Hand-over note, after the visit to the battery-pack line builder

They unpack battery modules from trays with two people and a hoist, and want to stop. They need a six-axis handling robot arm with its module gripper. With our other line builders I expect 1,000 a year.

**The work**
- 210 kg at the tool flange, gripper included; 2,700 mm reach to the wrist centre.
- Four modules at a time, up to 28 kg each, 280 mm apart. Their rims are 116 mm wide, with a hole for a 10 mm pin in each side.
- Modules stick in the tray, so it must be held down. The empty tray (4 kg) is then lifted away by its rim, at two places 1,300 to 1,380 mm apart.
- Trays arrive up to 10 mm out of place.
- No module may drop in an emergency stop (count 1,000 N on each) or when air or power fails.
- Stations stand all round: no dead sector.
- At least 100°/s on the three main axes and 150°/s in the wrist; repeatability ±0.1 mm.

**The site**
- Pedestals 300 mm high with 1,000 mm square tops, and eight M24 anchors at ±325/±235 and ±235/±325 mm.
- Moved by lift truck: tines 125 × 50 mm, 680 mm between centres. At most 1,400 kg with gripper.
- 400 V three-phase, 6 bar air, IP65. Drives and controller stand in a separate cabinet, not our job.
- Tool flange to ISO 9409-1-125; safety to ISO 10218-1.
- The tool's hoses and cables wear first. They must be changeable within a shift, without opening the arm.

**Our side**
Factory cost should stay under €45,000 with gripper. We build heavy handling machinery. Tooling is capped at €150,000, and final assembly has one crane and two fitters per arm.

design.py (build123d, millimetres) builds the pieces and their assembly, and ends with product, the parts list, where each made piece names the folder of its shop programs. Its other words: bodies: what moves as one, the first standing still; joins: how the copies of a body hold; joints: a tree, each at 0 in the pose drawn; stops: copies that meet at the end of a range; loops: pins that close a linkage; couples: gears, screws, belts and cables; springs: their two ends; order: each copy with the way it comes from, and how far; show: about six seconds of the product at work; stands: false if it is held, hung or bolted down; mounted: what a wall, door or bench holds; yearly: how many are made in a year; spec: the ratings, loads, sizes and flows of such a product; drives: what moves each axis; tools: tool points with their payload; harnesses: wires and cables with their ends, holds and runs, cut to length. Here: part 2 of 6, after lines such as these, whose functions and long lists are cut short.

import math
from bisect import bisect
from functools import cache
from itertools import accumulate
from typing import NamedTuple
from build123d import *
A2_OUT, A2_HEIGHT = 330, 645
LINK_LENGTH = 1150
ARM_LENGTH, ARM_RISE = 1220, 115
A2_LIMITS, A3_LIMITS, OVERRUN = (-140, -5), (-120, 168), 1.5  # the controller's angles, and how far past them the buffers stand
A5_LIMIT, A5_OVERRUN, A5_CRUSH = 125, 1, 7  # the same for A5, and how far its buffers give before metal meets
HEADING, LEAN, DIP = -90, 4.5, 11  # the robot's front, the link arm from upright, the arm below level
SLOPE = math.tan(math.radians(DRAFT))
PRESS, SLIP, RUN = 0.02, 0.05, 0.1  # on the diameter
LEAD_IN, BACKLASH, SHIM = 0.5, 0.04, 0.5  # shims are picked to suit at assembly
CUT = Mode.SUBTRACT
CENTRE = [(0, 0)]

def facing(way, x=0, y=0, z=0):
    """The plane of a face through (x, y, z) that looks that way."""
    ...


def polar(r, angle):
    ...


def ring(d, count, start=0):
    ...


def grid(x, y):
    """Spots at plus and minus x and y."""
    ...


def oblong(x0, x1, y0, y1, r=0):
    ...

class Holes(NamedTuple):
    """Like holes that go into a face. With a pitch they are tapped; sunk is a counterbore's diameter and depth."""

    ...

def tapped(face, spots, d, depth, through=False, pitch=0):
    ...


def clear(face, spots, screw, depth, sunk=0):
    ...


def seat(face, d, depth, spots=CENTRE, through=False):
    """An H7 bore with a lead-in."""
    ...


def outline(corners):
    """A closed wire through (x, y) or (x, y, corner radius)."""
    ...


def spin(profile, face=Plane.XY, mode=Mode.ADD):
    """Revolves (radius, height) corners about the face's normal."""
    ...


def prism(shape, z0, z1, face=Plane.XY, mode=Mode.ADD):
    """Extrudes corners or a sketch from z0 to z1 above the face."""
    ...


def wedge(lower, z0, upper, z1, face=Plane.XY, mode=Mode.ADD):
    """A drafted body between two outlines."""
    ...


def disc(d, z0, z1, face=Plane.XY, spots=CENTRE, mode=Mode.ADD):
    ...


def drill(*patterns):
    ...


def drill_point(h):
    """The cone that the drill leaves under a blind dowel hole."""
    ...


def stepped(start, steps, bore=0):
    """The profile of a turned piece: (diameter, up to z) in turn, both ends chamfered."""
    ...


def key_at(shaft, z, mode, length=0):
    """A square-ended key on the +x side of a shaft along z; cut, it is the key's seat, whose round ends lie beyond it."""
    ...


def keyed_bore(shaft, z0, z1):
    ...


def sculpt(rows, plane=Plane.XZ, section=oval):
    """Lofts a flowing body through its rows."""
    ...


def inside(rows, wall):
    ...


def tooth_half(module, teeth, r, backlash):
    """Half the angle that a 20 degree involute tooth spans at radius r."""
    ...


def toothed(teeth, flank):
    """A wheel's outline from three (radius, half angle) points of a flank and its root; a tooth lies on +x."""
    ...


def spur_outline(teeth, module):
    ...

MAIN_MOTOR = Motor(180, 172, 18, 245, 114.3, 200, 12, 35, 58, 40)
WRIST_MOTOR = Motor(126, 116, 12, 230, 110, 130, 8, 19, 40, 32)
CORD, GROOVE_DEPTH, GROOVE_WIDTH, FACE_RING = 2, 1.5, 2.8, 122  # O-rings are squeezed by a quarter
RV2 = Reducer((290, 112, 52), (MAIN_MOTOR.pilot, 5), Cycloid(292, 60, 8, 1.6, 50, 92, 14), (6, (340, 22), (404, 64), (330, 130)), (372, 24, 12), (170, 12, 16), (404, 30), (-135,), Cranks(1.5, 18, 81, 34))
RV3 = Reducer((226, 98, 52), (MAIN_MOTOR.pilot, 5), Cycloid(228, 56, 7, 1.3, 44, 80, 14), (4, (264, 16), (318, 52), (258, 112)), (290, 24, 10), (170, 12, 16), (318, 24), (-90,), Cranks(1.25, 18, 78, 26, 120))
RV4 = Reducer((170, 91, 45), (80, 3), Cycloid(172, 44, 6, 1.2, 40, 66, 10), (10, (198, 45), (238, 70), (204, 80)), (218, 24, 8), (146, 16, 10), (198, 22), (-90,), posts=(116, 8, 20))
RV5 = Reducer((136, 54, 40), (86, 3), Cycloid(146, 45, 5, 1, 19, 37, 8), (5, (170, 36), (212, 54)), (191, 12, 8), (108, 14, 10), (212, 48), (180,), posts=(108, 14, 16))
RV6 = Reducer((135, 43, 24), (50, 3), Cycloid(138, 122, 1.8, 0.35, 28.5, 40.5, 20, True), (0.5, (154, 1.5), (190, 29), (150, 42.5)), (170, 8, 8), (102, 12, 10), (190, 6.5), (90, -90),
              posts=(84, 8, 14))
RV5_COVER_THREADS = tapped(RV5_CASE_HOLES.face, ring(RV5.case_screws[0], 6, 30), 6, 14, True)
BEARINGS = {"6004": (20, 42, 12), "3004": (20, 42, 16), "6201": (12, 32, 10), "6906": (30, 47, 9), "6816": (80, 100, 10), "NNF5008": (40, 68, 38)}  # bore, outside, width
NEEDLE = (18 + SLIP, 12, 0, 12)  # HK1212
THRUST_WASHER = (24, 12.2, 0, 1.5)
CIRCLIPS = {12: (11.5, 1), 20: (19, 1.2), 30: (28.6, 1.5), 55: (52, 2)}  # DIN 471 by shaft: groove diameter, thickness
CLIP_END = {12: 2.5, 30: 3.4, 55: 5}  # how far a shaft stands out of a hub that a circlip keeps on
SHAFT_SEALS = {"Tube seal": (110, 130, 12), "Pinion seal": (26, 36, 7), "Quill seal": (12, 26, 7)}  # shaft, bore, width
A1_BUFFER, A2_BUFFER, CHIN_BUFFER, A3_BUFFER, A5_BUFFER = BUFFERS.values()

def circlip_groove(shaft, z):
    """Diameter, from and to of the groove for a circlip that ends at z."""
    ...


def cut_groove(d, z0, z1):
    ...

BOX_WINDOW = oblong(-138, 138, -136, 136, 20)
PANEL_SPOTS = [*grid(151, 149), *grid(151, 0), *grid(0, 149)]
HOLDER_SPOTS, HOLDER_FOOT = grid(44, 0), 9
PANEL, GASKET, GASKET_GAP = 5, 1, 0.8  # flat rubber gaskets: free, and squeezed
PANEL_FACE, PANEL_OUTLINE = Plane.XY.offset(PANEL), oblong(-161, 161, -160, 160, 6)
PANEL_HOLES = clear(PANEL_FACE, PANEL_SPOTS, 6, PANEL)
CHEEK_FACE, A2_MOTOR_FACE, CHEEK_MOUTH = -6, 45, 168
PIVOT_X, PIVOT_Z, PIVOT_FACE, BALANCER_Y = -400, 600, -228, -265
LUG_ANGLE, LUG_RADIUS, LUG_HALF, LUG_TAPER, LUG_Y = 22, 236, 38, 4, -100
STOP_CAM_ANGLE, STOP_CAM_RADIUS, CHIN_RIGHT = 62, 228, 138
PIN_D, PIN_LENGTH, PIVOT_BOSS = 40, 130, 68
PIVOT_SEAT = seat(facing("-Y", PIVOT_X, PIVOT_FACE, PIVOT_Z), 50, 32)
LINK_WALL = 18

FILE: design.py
BEAM = [  # z, half width, inner face, shoulder, crown
    (-45, 188, -150, -268, -322), (60, 186, -135, -305, -352), (160, 162, -142, -330, -378), (260, 138, -178, -345, -394), (400, 124, -206, -356, -406),
    (620, 115, -222, -362, -412), (820, 113, -226, -360, -408), (950, 117, -212, -338, -386), (1060, 126, -178, -292, -336), (1140, 132, -160, -244, -274)]
LOWER_FACE, UPPER_FACE, BOWL_FACE, SCOOP_FACE, HOSE_PAD = CHEEK_FACE - RV2.flange[1], -140, -226, -268, -402
LOWER_HUB = [(0, -LOWER_FACE), (204, -LOWER_FACE), (204, 206, 36), (140, -BOWL_FACE), (0, -BOWL_FACE)]
UPPER_HUB = [(0, -UPPER_FACE), (160, -UPPER_FACE), (160, 216, 20), (148, 276, 8), (0, 276)]
LOWER_ROOM = [(0, 84), (168, 84), (184, 104, 10), (184, 192, 24), (132, 208), (0, 208)]
UPPER_ROOM = [(0, 154), (132, 154), (132, 250, 14), (0, 250)]
SCOOP = [(0, -SCOOP_FACE), (128, -SCOOP_FACE, 6), (150, 420), (0, 420)]
EYE_X, EYE_Z, EAR_FACE, FORK_FLOOR = -200, 25, -305, -135
EAR = [(-60, -44), (-283, -12, 48), (-128, 215), (-60, 218)]
EAR_PLAN = [(-50, -163), (-256, -168, 22), (-256, -312, 14), (-50, -319)]
HOSE_X, HOSE_PADS, SPARE_BOSSES, SPARE_FACE = 40, (235, 920), (460, 620), -390
LUG = [(side * (LUG_HALF - (z - LUG_RADIUS) * math.tan(math.radians(LUG_TAPER))), z, r) for side, z, r in ((-1, 180, 0), (1, 180, 0), (1, 282, 24), (-1, 282, 24))]
LUG_PLAN = [(0, LOWER_FACE - 2), (160, LOWER_FACE - 7), (160, LOWER_FACE - 55), (0, LOWER_FACE - 60)]
STOP_CAM = [(20, 170), polar(180, 90 - STOP_CAM_ANGLE), (*polar(STOP_CAM_RADIUS + CHIN_BUFFER.wide / 2, 90 - STOP_CAM_ANGLE), 4), (156, 186, 120), (20, 198)]
STOP_CAM_PLAN = [(0, LOWER_FACE - 8), (240, LOWER_FACE - 15), (240, LOWER_FACE - 106), (0, LOWER_FACE - 124)]
# The two A3 buffers stand back to back on a block of the arm, and meet the radial flanks of a lug on the upper hub.
ELBOW_BLOCK_ANGLE, ELBOW_STOP_HALF, ELBOW_STOP_RADIUS, ELBOW_STOP_Y = 65, 9, 191, -162
ELBOW_STOP_ANGLE = ELBOW_BLOCK_ANGLE - 90 - sum(A3_LIMITS) / 2
ELBOW_STOP = [(*polar(r, ELBOW_STOP_ANGLE + side * ELBOW_STOP_HALF), corner) for r, side, corner in ((140, 1, 0), (216, 1, 4), (216, -1, 4), (140, -1, 0))]
ELBOW_STOP_PLAN = [(0, UPPER_FACE - 2), (180, UPPER_FACE - 7), (180, UPPER_FACE - 42), (0, UPPER_FACE - 70)]

LINK_LOW, LINK_HIGH = facing("-Y"), facing("-Y", z=LINK_LENGTH)
LOWER_SEAT = seat(facing("+Y", y=LOWER_FACE), RV2.spigot, 14, through=True)
UPPER_SEAT = seat(facing("+Y", 0, UPPER_FACE, LINK_LENGTH), RV3.spigot, 14, through=True)
LOWER_THREADS = tapped(LOWER_SEAT.face, RV2.case_spots, 12, 21)
UPPER_THREADS = tapped(UPPER_SEAT.face, RV3.case_spots, 10, 22)
EAR_RECESS = Holes(facing("-Y", EYE_X, EAR_FACE - 22, EYE_Z), CENTRE, 72, 22)
EAR_SEAT = seat(facing("-Y", EYE_X, EAR_FACE, EYE_Z), PIN_D, PIN_LENGTH)
EAR_STEP = seat(EAR_SEAT.face, 46, 73.5)  # takes the pin's shoulder in the outer cheek, and the spacer in the inner one
EAR_THREADS = tapped(EAR_SEAT.face, ring(58, 4), 6, 17, True)
HOSE_THREADS = [tapped(facing("-Y", HOSE_X, HOSE_PAD, z), HOLDER_SPOTS, 8, 14) for z in HOSE_PADS]
LINK_CABLE_THREADS = [tapped(facing("-Y", x, y, z), HOLDER_SPOTS, 8, 13) for x, y, z in ((15, BOWL_FACE, -74), (0, SCOOP_FACE, 1095))]
SPARE_THREADS = tapped(LINK_LOW.offset(-SPARE_FACE), [(x, z) for z in SPARE_BOSSES for x in (-89, 89)], 8, 11)  # for further holders
LINK_PLUG_SPOTS = [Holes(facing("-Y", x, y, z), CENTRE, 22, 2) for x, y, z in ((-75, BOWL_FACE, -90), (-60, SCOOP_FACE, 1230))]  # seats for the plugs' sealing rings
LINK_PLUG_THREADS = [tapped(h.face.offset(-h.depth), CENTRE, 12, LINK_WALL - h.depth, True, 1.5) for h in LINK_PLUG_SPOTS]
LINK_EARTH_SPOT = Holes(facing("-Y", 100, BOWL_FACE - 8, -74), CENTRE, 22, 2)  # faces a boss, and is kept free of paint
LINK_EARTH_THREAD = tapped(LINK_EARTH_SPOT.face.offset(-LINK_EARTH_SPOT.depth), CENTRE, 6, 12)
BACKING = 30  # bosses in the oil rooms leave 12 of iron behind the drill's point


def hose_pad(z):
    return [(-24, z - 19, 10), (0, z - 20), (HOSE_X + 60, z - 17, 12), (HOSE_X + 60, z + 17, 12), (0, z + 20), (-24, z + 19, 10)]


def beam_section(z, half, inner, shoulder, crown):
    side = [(half, inner, 16), (half, shoulder, 16), (0.42 * half, crown, 40)]
    return Pos(0, 0, z) * outline([(0, inner + half * SLOPE), *side, (0, crown - 3), *((-x, y, r) for x, y, r in reversed(side))])


@cache
def link_skin():
    with BuildPart() as ear:
        prism(EAR, 100, 400, LINK_LOW)
        prism(EAR_PLAN, -100, 300, mode=Mode.INTERSECT)
    with BuildPart() as lug:
        prism(LUG, 60, 140, LINK_LOW.rotated((0, LUG_ANGLE, 0)))
        prism(LUG_PLAN, 100, 300, mode=Mode.INTERSECT)
    with BuildPart() as stop_cam:
        prism(STOP_CAM, 50, 180, LINK_LOW)
        prism(STOP_CAM_PLAN, 0, 300, mode=Mode.INTERSECT)
    with BuildPart() as elbow_stop:
        prism(ELBOW_STOP, 100, 300, LINK_HIGH)
        prism(ELBOW_STOP_PLAN, 800, LINK_LENGTH, mode=Mode.INTERSECT)
    with BuildPart() as skin:
        sculpt(BEAM, Plane.XY, beam_section)
        spin(LOWER_HUB, LINK_LOW)
        spin(UPPER_HUB, LINK_HIGH)
        add([ear.part, lug.part, elbow_stop.part])
        add(stop_cam.part)
        wedge(oblong(-24, 24, -120, 70, 10), 0, oblong(-27, 27, -120, 130, 10), 130, facing("-X", FORK_FLOOR, BALANCER_Y, EYE_Z).rotated((180, 0, 0)), CUT)  # fork for the rod eye
        spin([(0, -12), (12, -12), (9, 0), (0, 0)], LINK_EARTH_SPOT.face)
        for z in HOSE_PADS:
            prism(hose_pad(z), 330, -HOSE_PAD, LINK_LOW)
        for z in SPARE_BOSSES:
            prism([(-102, z - 13, 12), (0, z - 16), (102, z - 13, 12), (102, z + 13, 12), (0, z + 16), (-102, z + 13, 12)], 340, -SPARE_FACE, LINK_LOW)
    return skin.part


@cache
def link_rooms():
    """The cable way through the beam, and the oil rooms of the two hubs."""
    rows = [(z, half - LINK_WALL, inner - LINK_WALL, shoulder + LINK_WALL / 2, crown + LINK_WALL) for z, half, inner, shoulder, crown in BEAM[:-1]]
    with BuildPart() as way:
        sculpt([(rows[0][0] - 3, *rows[0][1:]), *rows[1:]], Plane.XY, beam_section)
        spin([(0, 0), (202, 0), (202, 204, 36), (138, -BOWL_FACE), (0, -BOWL_FACE)], LINK_LOW, CUT)
        disc(300, 0, -SCOOP_FACE, LINK_HIGH, mode=CUT)
        prism(oblong(-300, FORK_FLOOR + LINK_WALL, -400, -100), -100, 230, mode=CUT)
        spin(SCOOP, LINK_HIGH)
    with BuildPart() as lower:
        spin(LOWER_ROOM, LINK_LOW)
        disc(PIN_D + 24, -PIN_LENGTH - 10, 0, EAR_SEAT.face, mode=CUT)
        for threads in (LINK_CABLE_THREADS[0], LINK_EARTH_THREAD):
            disc(28, -BACKING, 0, threads.face, threads.spots, CUT)
    with BuildPart() as upper:
        spin(UPPER_ROOM, LINK_HIGH)
        disc(28, -BACKING, 0, LINK_CABLE_THREADS[1].face, HOLDER_SPOTS, CUT)
    return way.part, lower.part, upper.part


@cache
def make_link_arm():
    with BuildPart() as link:
        add(link_skin())
        add(link_rooms(), mode=CUT)
        drill(LOWER_SEAT, UPPER_SEAT, LOWER_THREADS, UPPER_THREADS, EAR_RECESS, EAR_STEP, EAR_SEAT, EAR_THREADS, SPARE_THREADS, *HOSE_THREADS, *LINK_CABLE_THREADS)
        drill(*LINK_PLUG_SPOTS, *LINK_PLUG_THREADS, LINK_EARTH_SPOT, LINK_EARTH_THREAD)
    return link.part


# ================================================================ arm: A3 at the origin, A4 along x above it
ARM_WALL, ARM_BACK, ARM_NOSE, NOSE_D, NOSE_BORE, NOSE_SPIGOT, NOSE_CORE = 12, -170, 715, 238, 200, 206, 194
NOSE_PLAY = 0.2  # of the milled spigot in the wrist housing; the jaw couplings take it up
INPUT_Y, INPUT_Z = 64, 48  # the connecting shafts beside and above A4
ARM_BODY = [  # x, bottom, top, left, right, fullness
    (ARM_BACK, 88, 238, 136, 136, 8), (-60, 70, 238, 134, 134, 6.5), (80, 30, 236, 128, 128, 4.2), (240, -2, 232, 118, 118, 2.8),
    (420, 2, 229, 113, 113, 2.2), (580, -2, 232, 117, 117, 2), (ARM_NOSE, ARM_RISE - NOSE_D / 2, ARM_RISE + NOSE_D / 2, NOSE_D / 2, NOSE_D / 2, 2)]
A3_FACE, A3_MOTOR_FACE = UPPER_FACE + RV3.flange[1], -42
ELBOW = [(0, A3_FACE), (149, A3_FACE), (152, 0), (144, 12), (0, 12)]
ELBOW_POCKET = [(0, A3_MOTOR_FACE), (126, A3_MOTOR_FACE), (130, 170), (0, 170)]
POST_X, POST_Y, POST_PAD = (-65, 325), 38, 258
ARM_HOLDERS = ((227, -124, 112), (205, 124, 112))
ARM_BOSS, ARM_TIE = (425, -121, ARM_RISE), (-150, 139, 160)
ARM_HATCH, ARM_HATCH_CONE = facing("+Y", 310, 0, 62), [(0, 40), (32, 40), (29, 150), (0, 150)]  # for the A6 cables
SERVICE_FACE, SERVICE_WINDOW, SERVICE_COVER = facing("+Y", 495, 119, 82), oblong(-56, 56, -36, 36, 20), oblong(-74, 74, -46, 46, 14)  # reaches the A6 motor's plugs

ELBOW_SIDE = facing("+Y")
NOSE_FACE, BACK_FACE = facing("+X", ARM_NOSE, 0, ARM_RISE), facing("-X", ARM_BACK, 0, ARM_RISE + INPUT_Z)
A3_PILOT = seat(facing("-Y", y=A3_FACE), MAIN_MOTOR.pilot, A3_MOTOR_FACE - A3_FACE, through=True)
CARRIER_WASHER = (30, 17, 0, 3)  # hardened, so that the screws' heads don't sink into the aluminium
A3_CARRIER_HOLES = clear(ELBOW_SIDE.offset(A3_MOTOR_FACE), RV3.carrier_spots, 16, A3_MOTOR_FACE - A3_FACE)._replace(sunk=(CARRIER_WASHER[0] + 1, 20))
A3_MOTOR_THREADS = tapped(A3_CARRIER_HOLES.face, MAIN_MOTOR.spots, 12, 20)
BACK_WALL = 22
BACK_RING_SEATS = Holes(BACK_FACE, grid(INPUT_Y, 0), WRIST_MOTOR.pilot + 5, GROOVE_DEPTH)
BACK_PILOTS = seat(BACK_FACE.offset(-GROOVE_DEPTH), WRIST_MOTOR.pilot, BACK_WALL - GROOVE_DEPTH, BACK_RING_SEATS.spots, True)
BACK_THREADS = tapped(BACK_FACE, [(y + u, v) for y, _ in BACK_PILOTS.spots for u, v in WRIST_MOTOR.spots], 8, 15)
NOSE_THREADS = tapped(NOSE_FACE, RV4.case_spots[::2], 8, 18)
NOSE_WAY = Holes(NOSE_FACE.offset(4.5), CENTRE, NOSE_BORE, 36, True)  # bored, so that the couplings pass
NOSE_PIN_SEAT = seat(NOSE_FACE, 6, 10, RV4.case_spots[1:2])  # clocks the wrist, so that each pinion lies in line with its motor
A3_STRIKE = 180 - (A3_LIMITS[1] - A3_LIMITS[0]) / 2 - OVERRUN - ELBOW_STOP_HALF  # from the block's middle to each buffer's face
A3_STOPS = {side: Rot(0, -ELBOW_BLOCK_ANGLE - side * A3_STRIKE, 0) * Pos(ELBOW_STOP_RADIUS, 0, -side * A3_BUFFER.height) for side in (-1, 1)}
A3_BUFFER_THREADS = [A3_BUFFER.threads(Plane(at * Plane((0, ELBOW_STOP_Y, 0), x_dir=(1, 0, 0), z_dir=(0, -SLOPE, side)).location)) for side, at in A3_STOPS.items()]
# The connecting shafts go in blind: a funnel leads each front hub to its pinion, and a rest holds the rear end up for the motor
SHAFT_WAYS = [facing("+X", 0, y, ARM_RISE + INPUT_Z) for y in (-INPUT_Y, INPUT_Y)]
FUNNEL, FUNNEL_EDGE, REST = [(0, 570), (26, 570), (21.5, 605), (21.5, 630), (0, 630)], 72, oblong(-15, 15, -130, 130)
POST_THREADS = tapped(facing("+Z", z=POST_PAD), [(x, y) for x in POST_X for y in (-POST_Y, POST_Y)], 8, 16)
SERVICE_THREADS = tapped(SERVICE_FACE, grid(65, 32), 5, 10)
LID, FOAM, LID_SPACER = 4, 3, (8, 5.3, 0, 2)  # lids are drawn down on spacers, which squeezes their foam by a third
ARM_BOSS_THREAD = tapped(facing("-Y", *ARM_BOSS), CENTRE, 8, 11)
ARM_TIE_THREAD = tapped(facing("+Y", *ARM_TIE), CENTRE, 5, 9)
ARM_CABLE_THREADS = [tapped(facing("+Y" if y > 0 else "-Y", x, y, z), HOLDER_SPOTS, 8, 13) for x, y, z in ARM_HOLDERS]


def post_pad(x):
    return [(x - 21, 0), (x - 19, -58, 12), (x + 19, -58, 12), (x + 21, 0), (x + 19, 58, 12), (x - 19, 58, 12)]


def elbow_block(y):
    """The section at y of the block between the two A3 buffers."""
    half, lean = A3_BUFFER.long / 2 + 1, (y - ELBOW_STOP_Y) * SLOPE
    return Face(Wire.make_polygon([(at * Pos(side * end * (half + lean), y, side * lean)).position for side, at in A3_STOPS.items() for end in (1, -1)]))


@cache
def arm_skin():
    with BuildPart() as skin:
        sculpt(ARM_BODY)
        loft([elbow_block(-60), elbow_block(ELBOW_STOP_Y - A3_BUFFER.wide / 2)], ruled=True)
        spin([(0, -A3_FACE), (166, -A3_FACE, 3), (169, 190), (0, 190)], facing("-Y"), CUT)  # room for the A3 reducer
        spin(ELBOW, ELBOW_SIDE)
        web = lambda e: [(60, e - 138), (300 - 2 * e, 24), (60, 60)]
        wedge(web(0), 0, web(26), 70, facing("-Y"))
        wedge(web(0), 0, web(10), -10, facing("-Y"))
        spin(stepped(-5, [(NOSE_SPIGOT - NOSE_PLAY, 4.5)]), NOSE_FACE)
        for thread in (ARM_BOSS_THREAD, ARM_TIE_THREAD):
            spin([(0, -14), (18, -14), (15, 0, 2), (0, 0)], thread.face)
        wedge(oblong(-82, 82, -52, 52, 20), -52, SERVICE_COVER, 0, SERVICE_FACE)
        for x in POST_X:
            prism(post_pad(x), 200, POST_PAD)
        for threads in ARM_CABLE_THREADS:
            wedge(oblong(-62, 62, -22, 22, 12), -22, oblong(-58, 58, -18, 18, 10), 0, threads.face)
    return skin.part


@cache
def arm_rooms():
    """The shaft tunnel, and the pocket of the A3 motor."""
    with BuildPart() as tunnel:
        sculpt(inside([(ARM_BACK + BACK_WALL, *ARM_BODY[0][1:]), *ARM_BODY[1:-1], (ARM_NOSE - 30, *ARM_BODY[-1][1:])], ARM_WALL))
        disc(NOSE_CORE, -40, 5, NOSE_FACE)
        disc(280, -200, 200, ELBOW_SIDE, mode=CUT)
        disc(354, -200, A3_FACE + 10, ELBOW_SIDE, mode=CUT)
        prism(REST, ARM_RISE, ARM_RISE + INPUT_Z - 17, mode=CUT)
        for side, shaft_way in zip((-1, 1), SHAFT_WAYS):
            prism(oblong(FUNNEL[0][1], FUNNEL[-1][1], *sorted((side * FUNNEL_EDGE, side * 120))), ARM_RISE + 14, ARM_RISE + 100, mode=CUT)
            spin(FUNNEL, shaft_way)
            spin(stepped(-115, [(44, -80), (36, 110)]), shaft_way)  # room for the connecting shaft and its rear hub
        for threads in ARM_CABLE_THREADS:
            prism(oblong(-58, 58, -16, 16, 10), -24, 0, threads.face, CUT)
        loft([elbow_block(-96), elbow_block(ELBOW_STOP_Y)], ruled=True, mode=CUT)
        spin(ARM_HATCH_CONE, ARM_HATCH)
        prism(SERVICE_WINDOW, -70, 5, SERVICE_FACE)
    with BuildPart() as pocket:
        spin(ELBOW_POCKET, ELBOW_SIDE)
    return tunnel.part, pocket.part


@cache
def make_arm():
    with BuildPart() as arm:
        add(arm_skin())
        add(arm_rooms(), mode=CUT)
        drill(A3_PILOT, A3_CARRIER_HOLES, A3_MOTOR_THREADS, BACK_PILOTS, BACK_THREADS, NOSE_THREADS, POST_THREADS, ARM_BOSS_THREAD, ARM_TIE_THREAD, SERVICE_THREADS, *ARM_CABLE_THREADS)
        drill(BACK_RING_SEATS, NOSE_WAY, NOSE_PIN_SEAT, *A3_BUFFER_THREADS)
        drill_point(NOSE_PIN_SEAT)
    return arm.part


@cache
def make_service_cover():
    with BuildPart() as cover:
        prism(SERVICE_COVER, 0, LID)
        drill(clear(Plane.XY.offset(LID), SERVICE_THREADS.spots, 5, LID))
    return cover.part


def make_gasket(rim, window, t, hole, spots):
    with BuildPart() as gasket:
        prism(rim, 0, t)
        prism(window, 0, t, mode=CUT)
        disc(hole, 0, t, spots=spots, mode=CUT)
    return gasket.part


def make_panel_gasket():
    return make_gasket(PANEL_OUTLINE, BOX_WINDOW, GASKET, PANEL_HOLES.d, PANEL_SPOTS)


def make_service_gasket():
    return make_gasket(SERVICE_COVER, SERVICE_WINDOW, FOAM, LID_SPACER[0], SERVICE_THREADS.spots)


# ================================================================ wrist drive inside the arm
SPUR_MODULE, PINION_TEETH, WHEEL_TEETH, WHEEL_WIDTH = 2, 18, 62, 16
A6_MOTOR_X, HOUSING_FRONT, A4_FACE = 720, 855, 925  # along the arm
WHEEL_X, A4_STUB = {"A5": 792, "A4": 815}, 55
# The teeth are case-hardened: their flanks bear 1,500 MPa, and get 910 at the peak. A pinion's front bearing (C 14.5 kN) lasts 10,000 h at rated torque and speed.
PINION_TAIL, PINION_SHOULDER, PILOT_NOSE = 663, 778, 21
PINION_BEARINGS = {"6004": A6_MOTOR_X, "3004": PINION_SHOULDER - BEARINGS["3004"][2]}
SHAFT_START, SHAFT_END = ARM_BACK + WRIST_MOTOR.reach + 1, PINION_TAIL - 1
HOUSING_LENGTH, HOUSING_FLOOR = HOUSING_FRONT - ARM_NOSE, 72

HOUSING_TOP, HOUSING_BACK = Plane.XY.offset(HOUSING_LENGTH), facing("-Z", z=A6_MOTOR_X - ARM_NOSE)
HOUSING_RECESS = seat(facing("-Z"), NOSE_SPIGOT, A6_MOTOR_X - ARM_NOSE)
HOUSING_SEAT = seat(HOUSING_TOP, RV4.spigot, 11)
HOUSING_ROOM = Holes(HOUSING_TOP.offset(-11), CENTRE, 203, HOUSING_LENGTH - HOUSING_FLOOR - 11)
HOUSING_RING_SEAT = Holes(HOUSING_BACK, CENTRE, WRIST_MOTOR.pilot + 5, GROOVE_DEPTH)
HOUSING_PILOT = seat(HOUSING_BACK.offset(-GROOVE_DEPTH), WRIST_MOTOR.pilot, 5 - GROOVE_DEPTH)
HOUSING_WAY = Holes(HOUSING_BACK.offset(-5), CENTRE, 80, HOUSING_FLOOR - 10, True)
PINION_SEATS = seat(HOUSING_BACK, 42, PINION_SHOULDER - A6_MOTOR_X, [(-INPUT_Y, -INPUT_Z), (INPUT_Y, -INPUT_Z)])
PINION_SEAL_SEATS = seat(HOUSING_BACK.offset(-PINION_SEATS.depth), SHAFT_SEALS["Pinion seal"][1], 9, PINION_SEATS.spots, True)
A6_MOTOR_THREADS = tapped(HOUSING_BACK, ring(WRIST_MOTOR.circle, 4), 8, 16)
HOUSING_HOLES = clear(HOUSING_TOP, RV4.case_spots[::2], 8, HOUSING_LENGTH)
HOUSING_THREADS = tapped(HOUSING_TOP, RV4.case_spots[1::2], 8, 18)
HOUSING_PIN_SEAT = seat(HOUSING_RECESS.face, 6, 10, [(x, -y) for x, y in NOSE_PIN_SEAT.spots])
HOUSING_SPOT = Holes(facing("-Y", 0, -NOSE_D / 2, 95), CENTRE, 22, 2)
HOUSING_PLUG_THREAD = tapped(HOUSING_SPOT.face.offset(-2), CENTRE, 12, 16, True, 1.5)


def cut_housing_pocket():
    """Thins the floor, and leaves a boss round each pinion's bearings."""
    side = lambda e: [(44 + e, -78 - e, 30), (88 + e, -36 - e, 30), (88 + e, 12 + e, 6), (30 + e, 12 + e, 30), (30 + e, 84 + e, 8)]
    plan = lambda e: [*side(e), *((-x, y, r) for x, y, r in reversed(side(e)))]
    wedge(plan(0), 40, plan(1.5), HOUSING_FLOOR + 6, mode=CUT)


@cache
def make_wrist_housing():
    with BuildPart() as housing:
        spin(stepped(0, [(NOSE_D, HOUSING_LENGTH)]))
        cut_housing_pocket()
        drill(HOUSING_RECESS, HOUSING_SEAT, HOUSING_ROOM, HOUSING_RING_SEAT, HOUSING_PILOT, HOUSING_WAY, PINION_SEATS, PINION_SEAL_SEATS)
        drill(A6_MOTOR_THREADS, HOUSING_HOLES, HOUSING_THREADS, HOUSING_PIN_SEAT, HOUSING_SPOT, HOUSING_PLUG_THREAD)
        drill_point(HOUSING_PIN_SEAT)
    return housing.part


@cache
def make_wheel(bore):
    with BuildPart() as wheel:
        prism(spur_outline(WHEEL_TEETH, SPUR_MODULE), 0, WHEEL_WIDTH)
        keyed_bore(bore, 0, WHEEL_WIDTH)
    return wheel.part


KEY_INSET = 12


def pinion_steps(axis):
    """Tail, journal, neck and teeth, measured along the arm."""
    return [(19 - PRESS, A6_MOTOR_X - 5), (20 + PRESS / 2, PINION_SHOULDER), (26, WHEEL_X[axis] - 1), (SPUR_MODULE * (PINION_TEETH + 2), WHEEL_X[axis] + WHEEL_WIDTH + 1)]

@cache
def make_pinion_shaft(axis):
    *plain, (_, end) = pinion_steps(axis)
    with BuildPart() as shaft:
        spin(stepped(PINION_TAIL, [*plain[:-1], (plain[-1][0], end)]))
        prism(spur_outline(PINION_TEETH, SPUR_MODULE), plain[-1][1], end)
        cut_groove(*circlip_groove(20, A6_MOTOR_X))
        key_at(19, PINION_TAIL + KEY_INSET, CUT)
    return shaft.part


class Coupling(NamedTuple):
    """A plug-in jaw coupling (bought): a preloaded spider, whose middle lies on z = 0, between two keyed hubs. It has no play, and gives to run-out."""

    d: float
    hub: float
    gap: float
    spider_bore: float
    torque: float

    @property
    def end(self):
        return self.gap / 2 + self.hub

    @property
    def thread(self):
        return tapped(facing("-X", -self.d / 2, 0, self.end - self.hub / 2), CENTRE, 6, (self.d - WRIST_MOTOR.shaft) / 2 + 1, True)


COUPLINGS = {"Coupling": Coupling(38, 25, 16, 18, 21), "A6 coupling": Coupling(55, 20, 18, 27, 35)}
SHAFT_COUPLING, A6_COUPLING = COUPLINGS.values()
SHAFT_SHOULDERS = (SHAFT_START + PILOT_NOSE + SHAFT_COUPLING.hub, SHAFT_END - PILOT_NOSE - SHAFT_COUPLING.hub)
SPIDER_X = {"rear": SHAFT_SHOULDERS[0] - SHAFT_COUPLING.end, "front": SHAFT_SHOULDERS[1] + SHAFT_COUPLING.end, "A6": A6_MOTOR_X + 6 + A6_COUPLING.end}
CONNECTING_D = 30  # on its spiders it whirls at 5,500 rpm, and runs at 4,440 at most
SHAFT_TIP = [(0, 0), (3.5, 0), (8.5, PILOT_NOSE), *(((19 - PRESS) / 2, PILOT_NOSE + z) for z in (1, SHAFT_COUPLING.hub)),
             (CONNECTING_D / 2, PILOT_NOSE + SHAFT_COUPLING.hub)]  # the cone finds the spider's bore from 5 off
CONNECTING_SHAFT = [*((r, SHAFT_START + z) for r, z in SHAFT_TIP), *((r, SHAFT_END - z) for r, z in reversed(SHAFT_TIP))]
CONNECTING_KEYS = (SHAFT_SHOULDERS[0] - SHAFT_COUPLING.hub / 2, SHAFT_SHOULDERS[1] + SHAFT_COUPLING.hub / 2)


@cache
def make_connecting_shaft():
    with BuildPart() as shaft:
        spin(CONNECTING_SHAFT)
        for z in CONNECTING_KEYS:
            key_at(19, z, CUT)
    return shaft.part


def sector(r, middle, half):
    return [polar(2, middle - half), polar(r, middle - half), polar(r, middle + half), polar(2, middle + half)]


@cache
def make_coupling_hub(c):
    """Its three jaws are pointed, so that they turn the spider into line."""
    tip = 2 - c.gap / 2
    with BuildPart() as hub:
        for angle in (30, 150, 270):
            wedge(sector(c.d, angle, 4), tip, sector(c.d, angle, 15), tip + 3)
            prism(sector(c.d, angle, 15), tip + 3, c.gap / 2)
        disc(c.d, tip, c.gap / 2, mode=Mode.INTERSECT)
        disc(c.spider_bore + 5, tip, c.gap / 2, mode=CUT)
        disc(c.d, c.gap / 2, c.end)
        keyed_bore(WRIST_MOTOR.shaft, c.gap / 2, c.end)
        drill(c.thread)
    return hub.part


@cache
def make_spider(c):
    """Drawn free: its six arms are thicker than the gaps between the jaws. Its pips keep the hubs apart."""
    half = c.gap / 2 - 2
    with BuildPart() as spider:
        for angle in range(0, 360, 60):
            prism(sector(c.d / 2, angle, 15.4), -half, half)
        disc(c.spider_bore + 4.5, -half, half)
        disc(c.spider_bore, -half, half, mode=CUT)
        disc(3, RUN - c.gap / 2, c.gap / 2 - RUN, spots=ring(c.d - 8, 6))
    return spider.part


SPACER_X = PINION_BEARINGS["6004"] + BEARINGS["6004"][2]
BEARING_SPACER = stepped(0, [(41.8, PINION_BEARINGS["3004"] - SPACER_X)], 36)


@cache
def make_bearing_spacer():
    with BuildPart() as spacer:
        spin(BEARING_SPACER)
    return spacer.part


# ---------------------------------------------------------------- bevel stages: z counts from where the axes cross
class Bevel(NamedTuple):
    module: float
    teeth: int
    width: float
    bore: int
    front: float
    recess: float  # the diameter of the front face
    hub: tuple  # (diameter, up to z) in turn
    key: float

    @property
    def back(self):
        return self.hub[-1][1] + SHIM

    @property
    def shim(self):
        """The ring behind the hub that sets the backlash."""
        return self.hub[-1][0], self.bore + RUN, self.hub[-1][1], self.back

    @property
    def seat(self):
        """Where its shaft has shoulder, key and circlip."""
        return self.back, self.key, self.front

    @property
    def shaft_end(self):
        return self.front - CLIP_END[self.bore]


BEVEL_BACKLASH = 0.06
LARGE_BEVEL = Bevel(3, 26, 12, 30, 42, 42, ((50, 60), (36, 65.5)), 53)
SMALL_BEVEL = Bevel(2.5, 20, 10, 12, 20, 26, ((30, 35), (18, 36.5)), 28.2)
NECK_LENGTH = ARM_LENGTH - A4_FACE
NECK_BEARINGS = (66, NECK_LENGTH - 13)
NECK_SHIM = (46.9, 40, NECK_BEARINGS[1] + 9, NECK_LENGTH - RV4.pilot[1] - SLIP)  # leaves the two bearings their end play
HOLLOW_END, HOLLOW_BORE = ARM_LENGTH - WHEEL_X["A5"] + 5, 15
HOLLOW_SHAFT = [(30 + PRESS / 2, NECK_BEARINGS[0] + 9), (35, NECK_BEARINGS[1]), (30 + PRESS / 2, HOLLOW_END)]
WHEEL_CLIPS = [ARM_LENGTH - WHEEL_X["A5"] + z for z in (-WHEEL_WIDTH, CIRCLIPS[30][1])]
NEEDLE_SEATS = [seat(facing(way, z=z), NEEDLE[0] - SLIP, NEEDLE[3]) for way, z in (("-Z", LARGE_BEVEL.shaft_end), ("+Z", HOLLOW_END))]
HOLLOW_KEYS = (LARGE_BEVEL.key, ARM_LENGTH - WHEEL_X["A5"] - WHEEL_WIDTH / 2)
INNER_END = ARM_LENGTH - A6_MOTOR_X - WRIST_MOTOR.reach - 1
INNER_SHAFT = [(12 + PRESS / 2, SMALL_BEVEL.back), (12 - PRESS, HOLLOW_END + RUN + THRUST_WASHER[3] + SHIM), (19 - PRESS, INNER_END)]
INNER_KEY = INNER_END - 12
PULLEY_TEETH, BELT_PITCH, BELT_WIDTH, PULLEY_Y, BELT_CENTRES = 34, 5, 20, 85, 115
PULLEY_D = PULLEY_TEETH * BELT_PITCH / math.pi - 1.1
PULLEY = [(18, PULLEY_Y + 6), (57, PULLEY_Y + 7.5), (PULLEY_D, PULLEY_Y + 29.5), (57, PULLEY_Y + 31)]
IDLER_TEETH, IDLER_THROW, IDLER_DROP, IDLER_FOOT = 22, 4, 62, PULLEY_Y + 1  # half a turn of its hub lifts the belt by 8
IDLER_D = IDLER_TEETH * BELT_PITCH / math.pi - 1.1
IDLER_X = (PULLEY_D - IDLER_D) / 2
CROSS_SHAFT = [(12 + PRESS / 2, PULLEY[-1][1] + CLIP_END[12])]
CROSS_CLIPS = (SMALL_BEVEL.front, PULLEY[-1][1] + CIRCLIPS[12][1])
CROSS_KEYS = (SMALL_BEVEL.key, PULLEY_Y + 18)
QUILL_START, QUILL_FACE, QUILL_PILOT = 37, 55, 56
QUILL = [(QUILL_PILOT - SLIP, QUILL_FACE), (80 + PRESS / 2, PULLEY_Y - 2.8), (84, PULLEY_Y)]  # its collar keeps the support bearing in
QUILL_GROOVE = (QUILL_PILOT - 2 * GROOVE_DEPTH, QUILL_FACE - 6, QUILL_FACE - 6 + GROOVE_WIDTH)
QUILL_SPOTS = ring(67, 4, 45)
QUILL_HOLES = clear(Plane.XY.offset(PULLEY_Y), QUILL_SPOTS, 5, PULLEY_Y - QUILL_FACE, 9)
QUILL_SEATS = [seat(facing("-Z", z=QUILL_START), 32, 10), seat(QUILL_HOLES.face, 32, 10)]
YOKE_QUILL_FACE = PULLEY_Y - 6  # the yoke's quill has a thin flange, so that its recess stays within the belt cheek
YOKE_QUILL = [(QUILL_PILOT - SLIP, YOKE_QUILL_FACE), (80, PULLEY_Y)]
YOKE_QUILL_HOLES = clear(QUILL_HOLES.face, QUILL_SPOTS, 5, PULLEY_Y - YOKE_QUILL_FACE)
QUILL_BORE = SHAFT_SEALS["Quill seal"][1]


@cache
def make_bevel(g):
    """A mitre gear; its flanks are those of the spur gear on its back cone."""
    pitch, root2 = g.module * g.teeth / 2, math.sqrt(2)
    cone, flank = pitch * root2, []
    for rise in (-1.25, -0.75, 0.15, 1.1):
        angle = math.pi / 4 + math.atan(rise * g.module / cone)
        flank.append((math.tan(angle), root2 * tooth_half(g.module, g.teeth * root2, cone + rise * g.module, BEVEL_BACKLASH)))
    back = lambda rise, share=1: (share * (pitch + rise * g.module / root2), share * (pitch - rise * g.module / root2))
    toe, (hub_d, hub), (boss_d, boss) = 1 - g.width / cone, *g.hub
    with BuildPart() as gear:
        loft([Pos(0, 0, z) * toothed(g.teeth, [(r * z, half) for r, half in flank]) for z in (pitch / 2, pitch * 1.2)], ruled=True)
        spin([back(-1.6, toe), back(1, toe), back(1), back(-1.6)], mode=Mode.INTERSECT)
        spin([(0, g.front), (g.recess / 2, g.front), back(-1.4, toe), back(-1.4), back(-2.5), (hub_d / 2, back(-2.5)[1]), (hub_d / 2, hub), (boss_d / 2, hub), (boss_d / 2, boss), (0, boss)])
        keyed_bore(g.bore, 0, boss)
    return gear.part


@cache
def make_hollow_shaft():
    with BuildPart() as shaft:
        spin(stepped(LARGE_BEVEL.shaft_end, HOLLOW_SHAFT, HOLLOW_BORE))
        drill(*NEEDLE_SEATS)
        for z in (LARGE_BEVEL.front, *WHEEL_CLIPS):
            cut_groove(*circlip_groove(30, z))
        for z in HOLLOW_KEYS:
            key_at(30, z, CUT)
    return shaft.part


@cache
def make_inner_shaft():
    with BuildPart() as shaft:
        spin(stepped(SMALL_BEVEL.shaft_end, INNER_SHAFT))
        cut_groove(*circlip_groove(12, SMALL_BEVEL.front))
        key_at(12, SMALL_BEVEL.key, CUT)
        key_at(19, INNER_KEY, CUT)
    return shaft.part


@cache
def make_cross_shaft():
    with BuildPart() as shaft:
        spin(stepped(SMALL_BEVEL.shaft_end, CROSS_SHAFT))
        for z in CROSS_CLIPS:
            cut_groove(*circlip_groove(12, z))
        for z in CROSS_KEYS:
            key_at(12, z, CUT)
    return shaft.part


def make_quill(steps, holes):
    with BuildPart() as quill:
        spin(stepped(QUILL_START, steps, QUILL_BORE))
        cut_groove(*QUILL_GROOVE)
        drill(*QUILL_SEATS, holes)
    return quill.part


@cache
def make_pulley():
    with BuildPart() as pulley:
        spin(stepped(PULLEY_Y, PULLEY))
        disc(3, PULLEY[1][1], PULLEY[2][1], spots=ring(PULLEY_D - 1, PULLEY_TEETH), mode=CUT)
        keyed_bore(12, PULLEY_Y, PULLEY[-1][1])
    return pulley.part


def idler_race(play=0):
    """The idler's sealed bearing, with its balls drawn as a ridge."""
    return stepped(PULLEY[0][1], [(20 + play, PULLEY_Y + 14 - play), (24 + play, PULLEY_Y + 23 + play), (20 + play, PULLEY[-1][1])])


@cache
def make_idler_hub():
    with BuildPart() as hub:
        spin(idler_race())
        disc(14, IDLER_FOOT, PULLEY[0][1], spots=[(IDLER_THROW, 0)])
        prism([(x - 5, y) for x, y in ring(5.8, 6)], PULLEY[-1][1] - 6, PULLEY[-1][1], mode=CUT)  # a key turns it to tighten the belt
        drill(clear(Plane.XY.offset(PULLEY[-1][1]), [(IDLER_THROW, 0)], 6, PULLEY[-1][1] - IDLER_FOOT))
    return hub.part


@cache
def make_idler():
    with BuildPart() as idler:
        disc(IDLER_D, PULLEY[1][1], PULLEY[2][1])
        disc(3, PULLEY[1][1], PULLEY[2][1], spots=ring(IDLER_D - 1, IDLER_TEETH, 180 / IDLER_TEETH), mode=CUT)
        spin(idler_race(SLIP), mode=CUT)
    return idler.part


@cache
def make_belt():
    with BuildPart() as belt:
        for r, mode in ((PULLEY_D / 2 + 1.8, Mode.ADD), (PULLEY_D / 2 + PRESS, CUT)):
            prism(oblong(-r, r, -r, BELT_CENTRES + r, r), PULLEY[1][1] + 1, PULLEY[1][1] + 1 + BELT_WIDTH, mode=mode)
    return belt.part


# ================================================================ wrist castings: the wrist centre at the origin
HEAD_R, HEAD_FACE, HEAD_CORE, NECK_FLANGE = 67, -64, 78, 18
NECK = [(0, 0), (52, 0), (52, 100, 200), (61, NECK_LENGTH - NECK_FLANGE), (85, NECK_LENGTH - NECK_FLANGE), (85, NECK_LENGTH), (0, NECK_LENGTH)]
NECK_ROOM = [(0, -16), (44, -16, 8), (44, 61, 20), (21.5, 61), (21.5, 80), (28, 83, 6), (31, 150, 40), (42, 185, 40), (45, 274, 12), (21.5, 280),
             (21.5, NECK_LENGTH), (0, NECK_LENGTH)]  # narrow under the A5 buffers
WRIST_BACK = facing("-X", -NECK_LENGTH)
NECK_PILOT = seat(WRIST_BACK, RV4.pilot[0], RV4.pilot[1] + 0.2)
NECK_SEAT = seat(WRIST_BACK.offset(-NECK_PILOT.depth), 47, NECK_LENGTH - NECK_PILOT.depth - NECK_BEARINGS[0])
NECK_HOLES = clear(WRIST_BACK, RV4.carrier_spots, 10, NECK_FLANGE)
HEAD_SEAT = seat(facing("-Y", y=HEAD_FACE), RV5.pilot[0], 52, through=True)
HEAD_THREADS = tapped(HEAD_SEAT.face, RV5.carrier_spots, 10, 15.5)
HEAD_QUILL_SEAT = seat(facing("+Y", y=QUILL_FACE), QUILL_PILOT, 30, through=True)
HEAD_QUILL_THREADS = tapped(HEAD_QUILL_SEAT.face, QUILL_SPOTS, 5, 11)
BRIDGE = [(-130, -176), (0, -63, 40), (130, -176), (130, 130), (-130, 130)]  # the swing frame's, between its cheeks
BRIDGE_SLOPE = math.degrees(math.atan2(BRIDGE[1][1] - BRIDGE[2][1], BRIDGE[2][0]))
# The two A5 buffers stand back to back on a rib of the neck, and meet ledges of the bridge. They lie beside the round cheek, whose reducer bears the blow
A5_STOP_RADIUS, A5_STOP_Y, LEDGE_DROP = 118, -45, 8
LEDGES = [(x, z - LEDGE_DROP) for x, z, *_ in BRIDGE]
A5_SEAT_HEIGHT = -LEDGES[1][1] * math.cos(math.radians(BRIDGE_SLOPE)) - A5_BUFFER.height
A5_SEAT_TILT = 90 + BRIDGE_SLOPE - A5_LIMIT - A5_OVERRUN
A5_SEATS = {side: Plane(Rot(0, side * A5_SEAT_TILT, 0) * facing(way, -A5_STOP_RADIUS, A5_STOP_Y, side * A5_SEAT_HEIGHT).location) for side, way in ((-1, "-Z"), (1, "+Z"))}
A5_BUFFER_THREADS = [A5_BUFFER.threads(face) for face in A5_SEATS.values()]
RIB_SIDE, RIB_ROOT, RIB_HALF = -63, -40, 40
NECK_RIB = [(-50, RIB_SIDE), (-156, RIB_SIDE, 20), (-184, RIB_ROOT), (-50, RIB_ROOT)]
RECESS_ROOM, RECESS_FLARE = 2, 25  # each buffer is let into the neck, and has room there to bulge


@cache
def wrist_body_skin():
    with BuildPart() as rib:
        for side in A5_SEATS:
            wedge(NECK_RIB, 0, [(x, y + RIB_HALF * SLOPE, *r) for x, y, *r in NECK_RIB], side * RIB_HALF)
        for face in A5_SEATS.values():
            prism(oblong(-100, 100, -50, 50), 0, RIB_HALF, face, CUT)
    with BuildPart() as recess:
        with BuildSketch() as floor:
            RectangleRounded(A5_BUFFER.long + 2 * RECESS_ROOM, A5_BUFFER.wide + 2 * RECESS_ROOM, 5 + RECESS_ROOM)
        extrude(floor.sketch, A5_BUFFER.height, taper=-RECESS_FLARE)
        fillet(recess.faces().sort_by(Axis.Z)[0].edges(), 3)
    with BuildPart() as skin:
        spin(NECK, facing("-X"))
        add([face * recess.part for face in A5_SEATS.values()], mode=CUT)
        add(rib.part)
        disc(2 * HEAD_R, HEAD_FACE, QUILL_FACE, facing("+Y"))
    return skin.part


@cache
def wrist_body_room():
    with BuildPart() as room:
        spin(NECK_ROOM, facing("-X"))
        spin([(0, HEAD_FACE), (HEAD_CORE / 2, HEAD_FACE), (HEAD_CORE / 2, 30, 8), (0, 30)], facing("+Y"))
    return room.part


@cache
def make_wrist_body():
    with BuildPart() as body:
        add(wrist_body_skin())
        add(wrist_body_room(), mode=CUT)
        drill(NECK_PILOT, NECK_SEAT, NECK_HOLES, HEAD_SEAT._replace(through=False), HEAD_THREADS, HEAD_QUILL_SEAT, HEAD_QUILL_THREADS, *A5_BUFFER_THREADS)
    return body.part


ROUND_CHEEK, BELT_CHEEK, BELT_FLOOR, THROAT_FACE = HEAD_FACE - RV5.flange[0], 120, 88, -168
FORK_GAP = (HEAD_FACE - 3, QUILL_FACE + 3)
YOKE = [  # z, round cheek's side, belt cheek's side, front, back, fullness
    (THROAT_FACE, -96, 96, 96, 96, 2), (-146, -97, 104, 94, 94, 2.2), (-120, -98, 113, 76, 76, 2.8), (-85, -98, 116, 64, 64, 3.5), (-50, -96, 114, 54, 54, 3.5)]
THROAT_ROOM = [(0, THROAT_FACE), (68, THROAT_FACE), (68, -149, 12), (27, -108, 12), (0, -108)]
BEVEL_ROOM = [(0, -50), (25, -50, 14), (25, 10), (30, 23), (30, QUILL_FACE), (0, QUILL_FACE)]
COVER_SPOTS = [(s * x, z) for s in (-1, 1) for x, z in ((27, -52), (57, 16), (50, 84), (29, 152))]
CHEEK_SEAT = seat(facing("-Y", y=ROUND_CHEEK), RV5.case[1][0], FORK_GAP[0] - ROUND_CHEEK)
CHEEK_THREADS = tapped(CHEEK_SEAT.face, RV5.case_spots, 8, 18)
SUPPORT_SEAT = seat(facing("+Y", y=BELT_FLOOR), 100, 16)
SUPPORT_WAY = Holes(SUPPORT_SEAT.face.offset(-16), CENTRE, 94, BELT_FLOOR - 16 - FORK_GAP[1], True)
QUILL_RECESS = Holes(facing("+Y", 0, BELT_CHEEK, -BELT_CENTRES), CENTRE, YOKE_QUILL[-1][0] + 1, BELT_CHEEK - YOKE_QUILL_FACE)
IDLER_SPOT = Holes(facing("+Y", IDLER_X + IDLER_THROW, BELT_FLOOR, -IDLER_DROP), CENTRE, 18, BELT_FLOOR - IDLER_FOOT)
IDLER_THREAD = tapped(IDLER_SPOT.face.offset(-IDLER_SPOT.depth), CENTRE, 6, 13)
YOKE_QUILL_SEAT = seat(facing("+Y", 0, YOKE_QUILL_FACE, -BELT_CENTRES), QUILL_PILOT, YOKE_QUILL_FACE - QUILL_START + 1, through=True)
YOKE_QUILL_THREADS = tapped(YOKE_QUILL_SEAT.face, QUILL_SPOTS, 5, 11)
COVER_THREADS = tapped(facing("+Y", y=BELT_CHEEK), COVER_SPOTS, 5, 12)
THROAT_SEAT = seat(facing("-Z", z=THROAT_FACE), RV6.spigot, RV6.carrier[1] - RV6.flange[1])
THROAT_RELIEF = Holes(THROAT_SEAT.face.offset(-THROAT_SEAT.depth), CENTRE, 126, 2)  # running room behind the A6 carrier
THROAT_THREADS = tapped(THROAT_SEAT.face, RV6.case_spots, 8, 13.5)
THROAT_BOSS_D, THROAT_PLUG_THREAD = 32, tapped(facing("-Y", 0, -104, -134), CENTRE, 12, 12, pitch=1.5)  # the throat is greased here
THROAT_PLUG_WAY = Holes(THROAT_PLUG_THREAD.face, CENTRE, 10.5, 56, True)


def belt_cheek(less=0):
    """The egg-shaped outline round both pulleys; y runs toward the flange."""
    big, small = 65 - less, 53 - less
    slant = math.degrees(math.asin((big - small) / BELT_CENTRES))
    (x0, y0), (x1, y1) = polar(big, slant), polar(small, slant)
    y1 += BELT_CENTRES
    return Face(Wire([Edge.make_three_point_arc((-x0, y0), (0, -big), (x0, y0)), Edge.make_line((x0, y0), (x1, y1)),
                      Edge.make_three_point_arc((x1, y1), (0, BELT_CENTRES + small), (-x1, y1)), Edge.make_line((-x1, y1), (-x0, y0))]))


@cache
def swing_skin():
    (y0, y1), flare = FORK_GAP, 140 * SLOPE
    with BuildPart() as gap:
        prism(BRIDGE, -100, 100, facing("-Y"))
        prism(LEDGES, 0, 100, facing("-Y"))
        prism([(0, y0), (140, y0 - flare), (140, y1 + flare), (0, y1), (-140, y1 + flare), (-140, y0 - flare)], -200, 140, mode=Mode.INTERSECT)
    with BuildPart() as skin:
        sculpt(YOKE, Plane((0, 0, 0), x_dir=(0, 0, 1), z_dir=(-1, 0, 0)))
        disc(RV5.case[2][0], 40, -ROUND_CHEEK, facing("-Y"))
        prism(belt_cheek(0.5), 40, BELT_CHEEK, facing("+Y"))
        spin([(0, -30), (THROAT_BOSS_D / 2 + 5, -30), (THROAT_BOSS_D / 2, 0), (0, 0)], THROAT_PLUG_THREAD.face)
        add(gap.part, mode=CUT)
        for side in (-1, 1):  # the neck sinks into these hollows as it crushes a buffer
            spin(NECK, Plane(Rot(0, side * (A5_LIMIT + A5_OVERRUN + A5_CRUSH), 0)), CUT)
    return skin.part


@cache
def swing_rooms():
    """The belt room, and the room of the second A6 bevel pair."""
    with BuildPart() as belt:
        prism(belt_cheek(11.5), BELT_FLOOR, BELT_CHEEK + 5, facing("+Y"))
    with BuildPart() as bevels:
        spin(BEVEL_ROOM, facing("+Y", z=-BELT_CENTRES))
        spin(THROAT_ROOM)
        prism(oblong(-100, 100, YOKE_QUILL_FACE - YOKE_QUILL_SEAT.depth, 100), THROAT_FACE, 0, mode=CUT)
    return belt.part, bevels.part


@cache
def make_swing_frame():
    with BuildPart() as frame:
        add(swing_skin())
        add(swing_rooms(), mode=CUT)
        drill(CHEEK_SEAT, CHEEK_THREADS, SUPPORT_SEAT, SUPPORT_WAY, QUILL_RECESS, YOKE_QUILL_SEAT, YOKE_QUILL_THREADS, COVER_THREADS, THROAT_SEAT, THROAT_THREADS)
        drill(THROAT_RELIEF, THROAT_PLUG_THREAD, THROAT_PLUG_WAY, IDLER_SPOT, IDLER_THREAD)
    return frame.part


DOME = [(0, 0), (106, 0), (105, 7, 8), (52, 42, 120), (0, 42)]
DOME_ROOM = [(0, 0), (81, 0), (80, 13, 8), (48, 33, 100), (0, 33)]
DOME_RING = RV5.spigot - 2 * GROOVE_DEPTH
DOME_RING_SEAT = Holes(facing("-Z"), CENTRE, DOME_RING + 2 * CORD, GROOVE_DEPTH)
DOME_HOLES = clear(Plane.XY.offset(20), RV5_COVER_THREADS.spots, 6, 20, 13)
DOME_SPOT = Holes(Plane.XY.offset(DOME[-1][1]), CENTRE, 22, 1)
DOME_THREAD = tapped(DOME_SPOT.face.offset(-1), CENTRE, 12, 8, True, 1.5)


@cache
def make_dome_cover():
    with BuildPart() as dome:
        spin(DOME)
        spin(DOME_ROOM, mode=CUT)
        drill(DOME_RING_SEAT, DOME_HOLES, DOME_SPOT, DOME_THREAD)
    return dome.part


COVER_CROWN = ((0.5, 0), (1, 11), (6, 17), (22, 21))  # how far inside the cheek's outline, at what height
COVER_ROOM = ((13, 0), (15, 11), (26, 15))
COVER_HOLES = clear(Plane.XY.offset(20), COVER_SPOTS, 5, 20, 9)


def crown(rows, mode=Mode.ADD):
    loft([Pos(0, 0, z) * belt_cheek(less) for less, z in rows], ruled=True, mode=mode)


@cache
def make_belt_cover():
    with BuildPart() as cover:
        crown(COVER_CROWN)
        crown(COVER_ROOM, CUT)
        drill(COVER_HOLES)
    return cover.part


def make_belt_gasket():
    return make_gasket(belt_cheek(), belt_cheek(13), GASKET, COVER_HOLES.d, COVER_SPOTS)


# ISO 9409-1-125: circle 125, M10, pin 10 H7, recess 80 H7, rim 160 h8
FLANGE_D, FLANGE_THICKNESS, FLANGE_SPOTS = 160, 18, ring(125, 12)
FLANGE_FACE = facing("-Z")
FLANGE_RECESS = seat(FLANGE_FACE, 80, 7)
FLANGE_PILOT = seat(Plane.XY.offset(FLANGE_THICKNESS), RV6.pilot[0], 11, through=True)
FLANGE_HOLES = clear(FLANGE_FACE, RV6.carrier_spots, 10, FLANGE_THICKNESS, 11)
FLANGE_THREADS = tapped(FLANGE_FACE, FLANGE_SPOTS[1:], 10, FLANGE_THICKNESS, True)
FLANGE_PIN_SEAT = seat(FLANGE_FACE, 10, FLANGE_THICKNESS, FLANGE_SPOTS[:1], True)


@cache
def make_tool_flange():
    with BuildPart() as flange:
        spin(stepped(0, [(FLANGE_D - SLIP, FLANGE_THICKNESS)]))
        drill(FLANGE_RECESS, FLANGE_PILOT, FLANGE_HOLES, FLANGE_THREADS, FLANGE_PIN_SEAT)
    return flange.part


# ================================================================ counterbalance: z runs from the rear pivot toward the rod eye
EYE_OUT, EYE_UP, _ = (Pos(A2_OUT - PIVOT_X, A2_HEIGHT - PIVOT_Z) * Rot(0, 0, -LEAN) * Pos(EYE_X, EYE_Z)).position
EYE_SPAN = math.hypot(EYE_OUT, EYE_UP)
BARREL_D, BORE_D, ROD_D, HEAD_D = 80, 63, 36, 120  # bore and rod
CAP_START, BARREL_START, HEAD_START, HEAD_END = 60, 74, 380, 430
BARREL_NOSE_D, BARREL_END = 78, HEAD_START + 12  # the barrel's nose centres the head, and lets the stroke outlast A2's front stop
ROD_SHOULDER, ROD_LENGTH, PISTON_LENGTH = 66, 354, 30
ACCUMULATOR_OFFSET, PORT_OFFSET, GALLERY = 113, 25, 404
CAP_STUD, ROD_STUD, SEAL_RAMP = 25, 29, (1.2, 4)  # seals ride up a ramp of that height and length
_, EYE_RING, EYE_BEARING = BEARINGS["NNF5008"]  # sealed, C0 116 kN for a pull of 52 kN at most
EYE_BORE = EYE_RING - 2 * PRESS  # an N7 seat grips the outer ring
# Charged to 130 bar with the rod in. At A2 = -5 the rod is 248 out, the oil has 190 bar (240 after a fast move), and it takes 7,500 N m off the drive.
MOST_BAR = 250
BARREL_RELIEF = Holes(facing("-Z", z=BARREL_START), CENTRE, BORE_D + 1, 13)  # the bore is honed after welding; the hone runs out here, behind the seal's track
END_CAP = [(30, CAP_START - 5), (26, CAP_START), (BARREL_D, BARREL_START), (BARREL_RELIEF.d - RUN, BARREL_START + 3)]
BARREL = stepped(BARREL_START, [(BARREL_D, HEAD_START - 18), (BARREL_NOSE_D - SLIP, BARREL_END)], BORE_D)
VEE_DEPTH, VEE_HALF = 6, 3.5  # a 60 degree vee between cap and barrel, welded through onto the cap's spigot
CAP_VEE = [(BARREL_D / 2, BARREL_START - VEE_HALF), (BARREL_D / 2 - VEE_DEPTH, BARREL_START), (BARREL_D / 2, BARREL_START + VEE_HALF)]
BARREL_FLANGE = stepped(HEAD_START - 18, [(HEAD_D, HEAD_START)], BARREL_NOSE_D + RUN)
ROD = [(24, -5), (20, 0), (ROD_D - SLIP, ROD_LENGTH), (20, ROD_LENGTH + 5), (24, ROD_LENGTH + ROD_STUD)]
PISTON_SEAL, ROD_SEAL = (BORE_D + 1.6, 53, 11, 19), (46, ROD_D - 1.6, HEAD_END - 19, HEAD_END - 11)
HEAD_GROOVES = ((ROD_SEAL[0], ROD_SEAL[2] - 0.5, ROD_SEAL[3]), (44, HEAD_END - 6.5, HEAD_END - 2.5))  # for the rod seal and the boot's bead: diameter, from, to
PISTON_RING_SEAT = Holes(Plane.XY.offset(PISTON_LENGTH), CENTRE, 24.2, 5)  # an O-ring in the rod's relief shuts the thread
PISTON_THREAD = tapped(PISTON_RING_SEAT.face.offset(-5), CENTRE, 24, PISTON_LENGTH - 5, True, 1.5)

BARREL_THREADS = tapped(Plane.XY.offset(HEAD_START), ring(98, 6), 10, 18, True)
BARREL_VENT = tapped(facing("+Y", 0, BARREL_D / 2, BARREL_START + 10), CENTRE, 8, (BARREL_D - BORE_D) / 2 + 1, True, 1)
BARREL_GROOVE = (73, BARREL_END - 8, BARREL_END - 4)  # for the nose's O-ring: root diameter, from, to
HEAD_TOP, HEAD_BACK = Plane.XY.offset(HEAD_END), facing("-Z", z=HEAD_START)
BARREL_SEAT = seat(HEAD_BACK, BARREL_NOSE_D, BARREL_END - HEAD_START + 0.5)
HEAD_HOLES = clear(HEAD_TOP, BARREL_THREADS.spots, 10, HEAD_END - HEAD_START, 11)
BOOT_MOUTH = Holes(HEAD_TOP, CENTRE, 41, HEAD_END - HEAD_GROOVES[1][1])
ROD_GUIDE = seat(HEAD_TOP.offset(-BOOT_MOUTH.depth), ROD_D, HEAD_GROOVES[1][1] - BARREL_END, through=True)
ACCUMULATOR_THREADS = tapped(HEAD_BACK, grid(0, ACCUMULATOR_OFFSET), 18, 16, pitch=1.5)  # their holes open into the galleries
OIL_PORTS = Holes(HEAD_BACK, grid(0, PORT_OFFSET), 7, GALLERY - HEAD_START)
HEAD_ARM, HEAD_BEVEL = ACCUMULATOR_OFFSET + 26, 15  # the bevel clears the link arm while that crushes A2's rear buffer
HEAD_BEVELS = [[(side * y, HEAD_END + z) for y, z in ((HEAD_ARM, -HEAD_BEVEL), (HEAD_ARM, HEAD_BEVEL), (HEAD_ARM - 2 * HEAD_BEVEL, HEAD_BEVEL))] for side in (-1, 1)]
GALLERY_SPOTS = [Holes(facing(way, 0, side * HEAD_ARM, GALLERY), CENTRE, 22, 3) for way, side in (("+Y", 1), ("-Y", -1))]
GALLERY_THREADS = [tapped(h.face.offset(-h.depth), CENTRE, 12, 12, pitch=1.5) for h in GALLERY_SPOTS]
GALLERIES = [Holes(h.face, CENTRE, 10.5, HEAD_ARM - PORT_OFFSET + 1) for h in GALLERY_SPOTS]
SIDE_PORT_SPOTS = Holes(facing("-X", -22, 0, GALLERY), grid(95, 0), 22, 3)  # for the fill coupling and the gauge, out of the link arm's way
SIDE_PORT_THREADS = tapped(SIDE_PORT_SPOTS.face.offset(-SIDE_PORT_SPOTS.depth), SIDE_PORT_SPOTS.spots, 12, 12, pitch=1.5)
REAR_EYE_D, REAR_EYE_WIDTH, ROD_EYE_WIDTH = 130, 72, EYE_BEARING
REAR_EYE_RECESS = Holes(facing("-Z", z=-REAR_EYE_WIDTH / 2), CENTRE, 106, (REAR_EYE_WIDTH - EYE_BEARING) / 2)  # covers the pin's flange
REAR_EYE_SEAT = seat(facing("-Z", z=-EYE_BEARING / 2), EYE_BORE, EYE_BEARING)
REAR_EYE_WAY = Holes(Plane.XY.offset(REAR_EYE_WIDTH / 2), CENTRE, 60, REAR_EYE_RECESS.depth, True)
REAR_EYE_THREAD = tapped(facing("+X", CAP_START), CENTRE, 30, 30, True, 1.5)
ROD_EYE = [(-48, -48, 48), (24, -48, 48), (54, -24, 12), (ROD_SHOULDER + 3, -24), (ROD_SHOULDER + 3, 24), (54, 24, 12), (24, 48, 48), (-48, 48, 48)]
ROD_EYE_SEAT = seat(Plane.XY.offset(ROD_EYE_WIDTH / 2), EYE_BORE, ROD_EYE_WIDTH, through=True)
ROD_EYE_THREAD = tapped(facing("+X", ROD_SHOULDER), CENTRE, 24, 35, True, 1.5)
# The rear pin's flange is screwed to the column: 12 kN on each screw, and 159 MPa of bending at the journal's shoulder
PIVOT_FLANGE, PIVOT_SHOULDER = 16, PIVOT_FACE - BALANCER_Y - EYE_BEARING / 2
PIVOT_PIN = [(PIVOT_SEAT.d - PRESS, 0), (102, PIVOT_FLANGE), (50, PIVOT_SHOULDER), (PIN_D - PRESS, PIVOT_SHOULDER + EYE_BEARING - 0.5)]
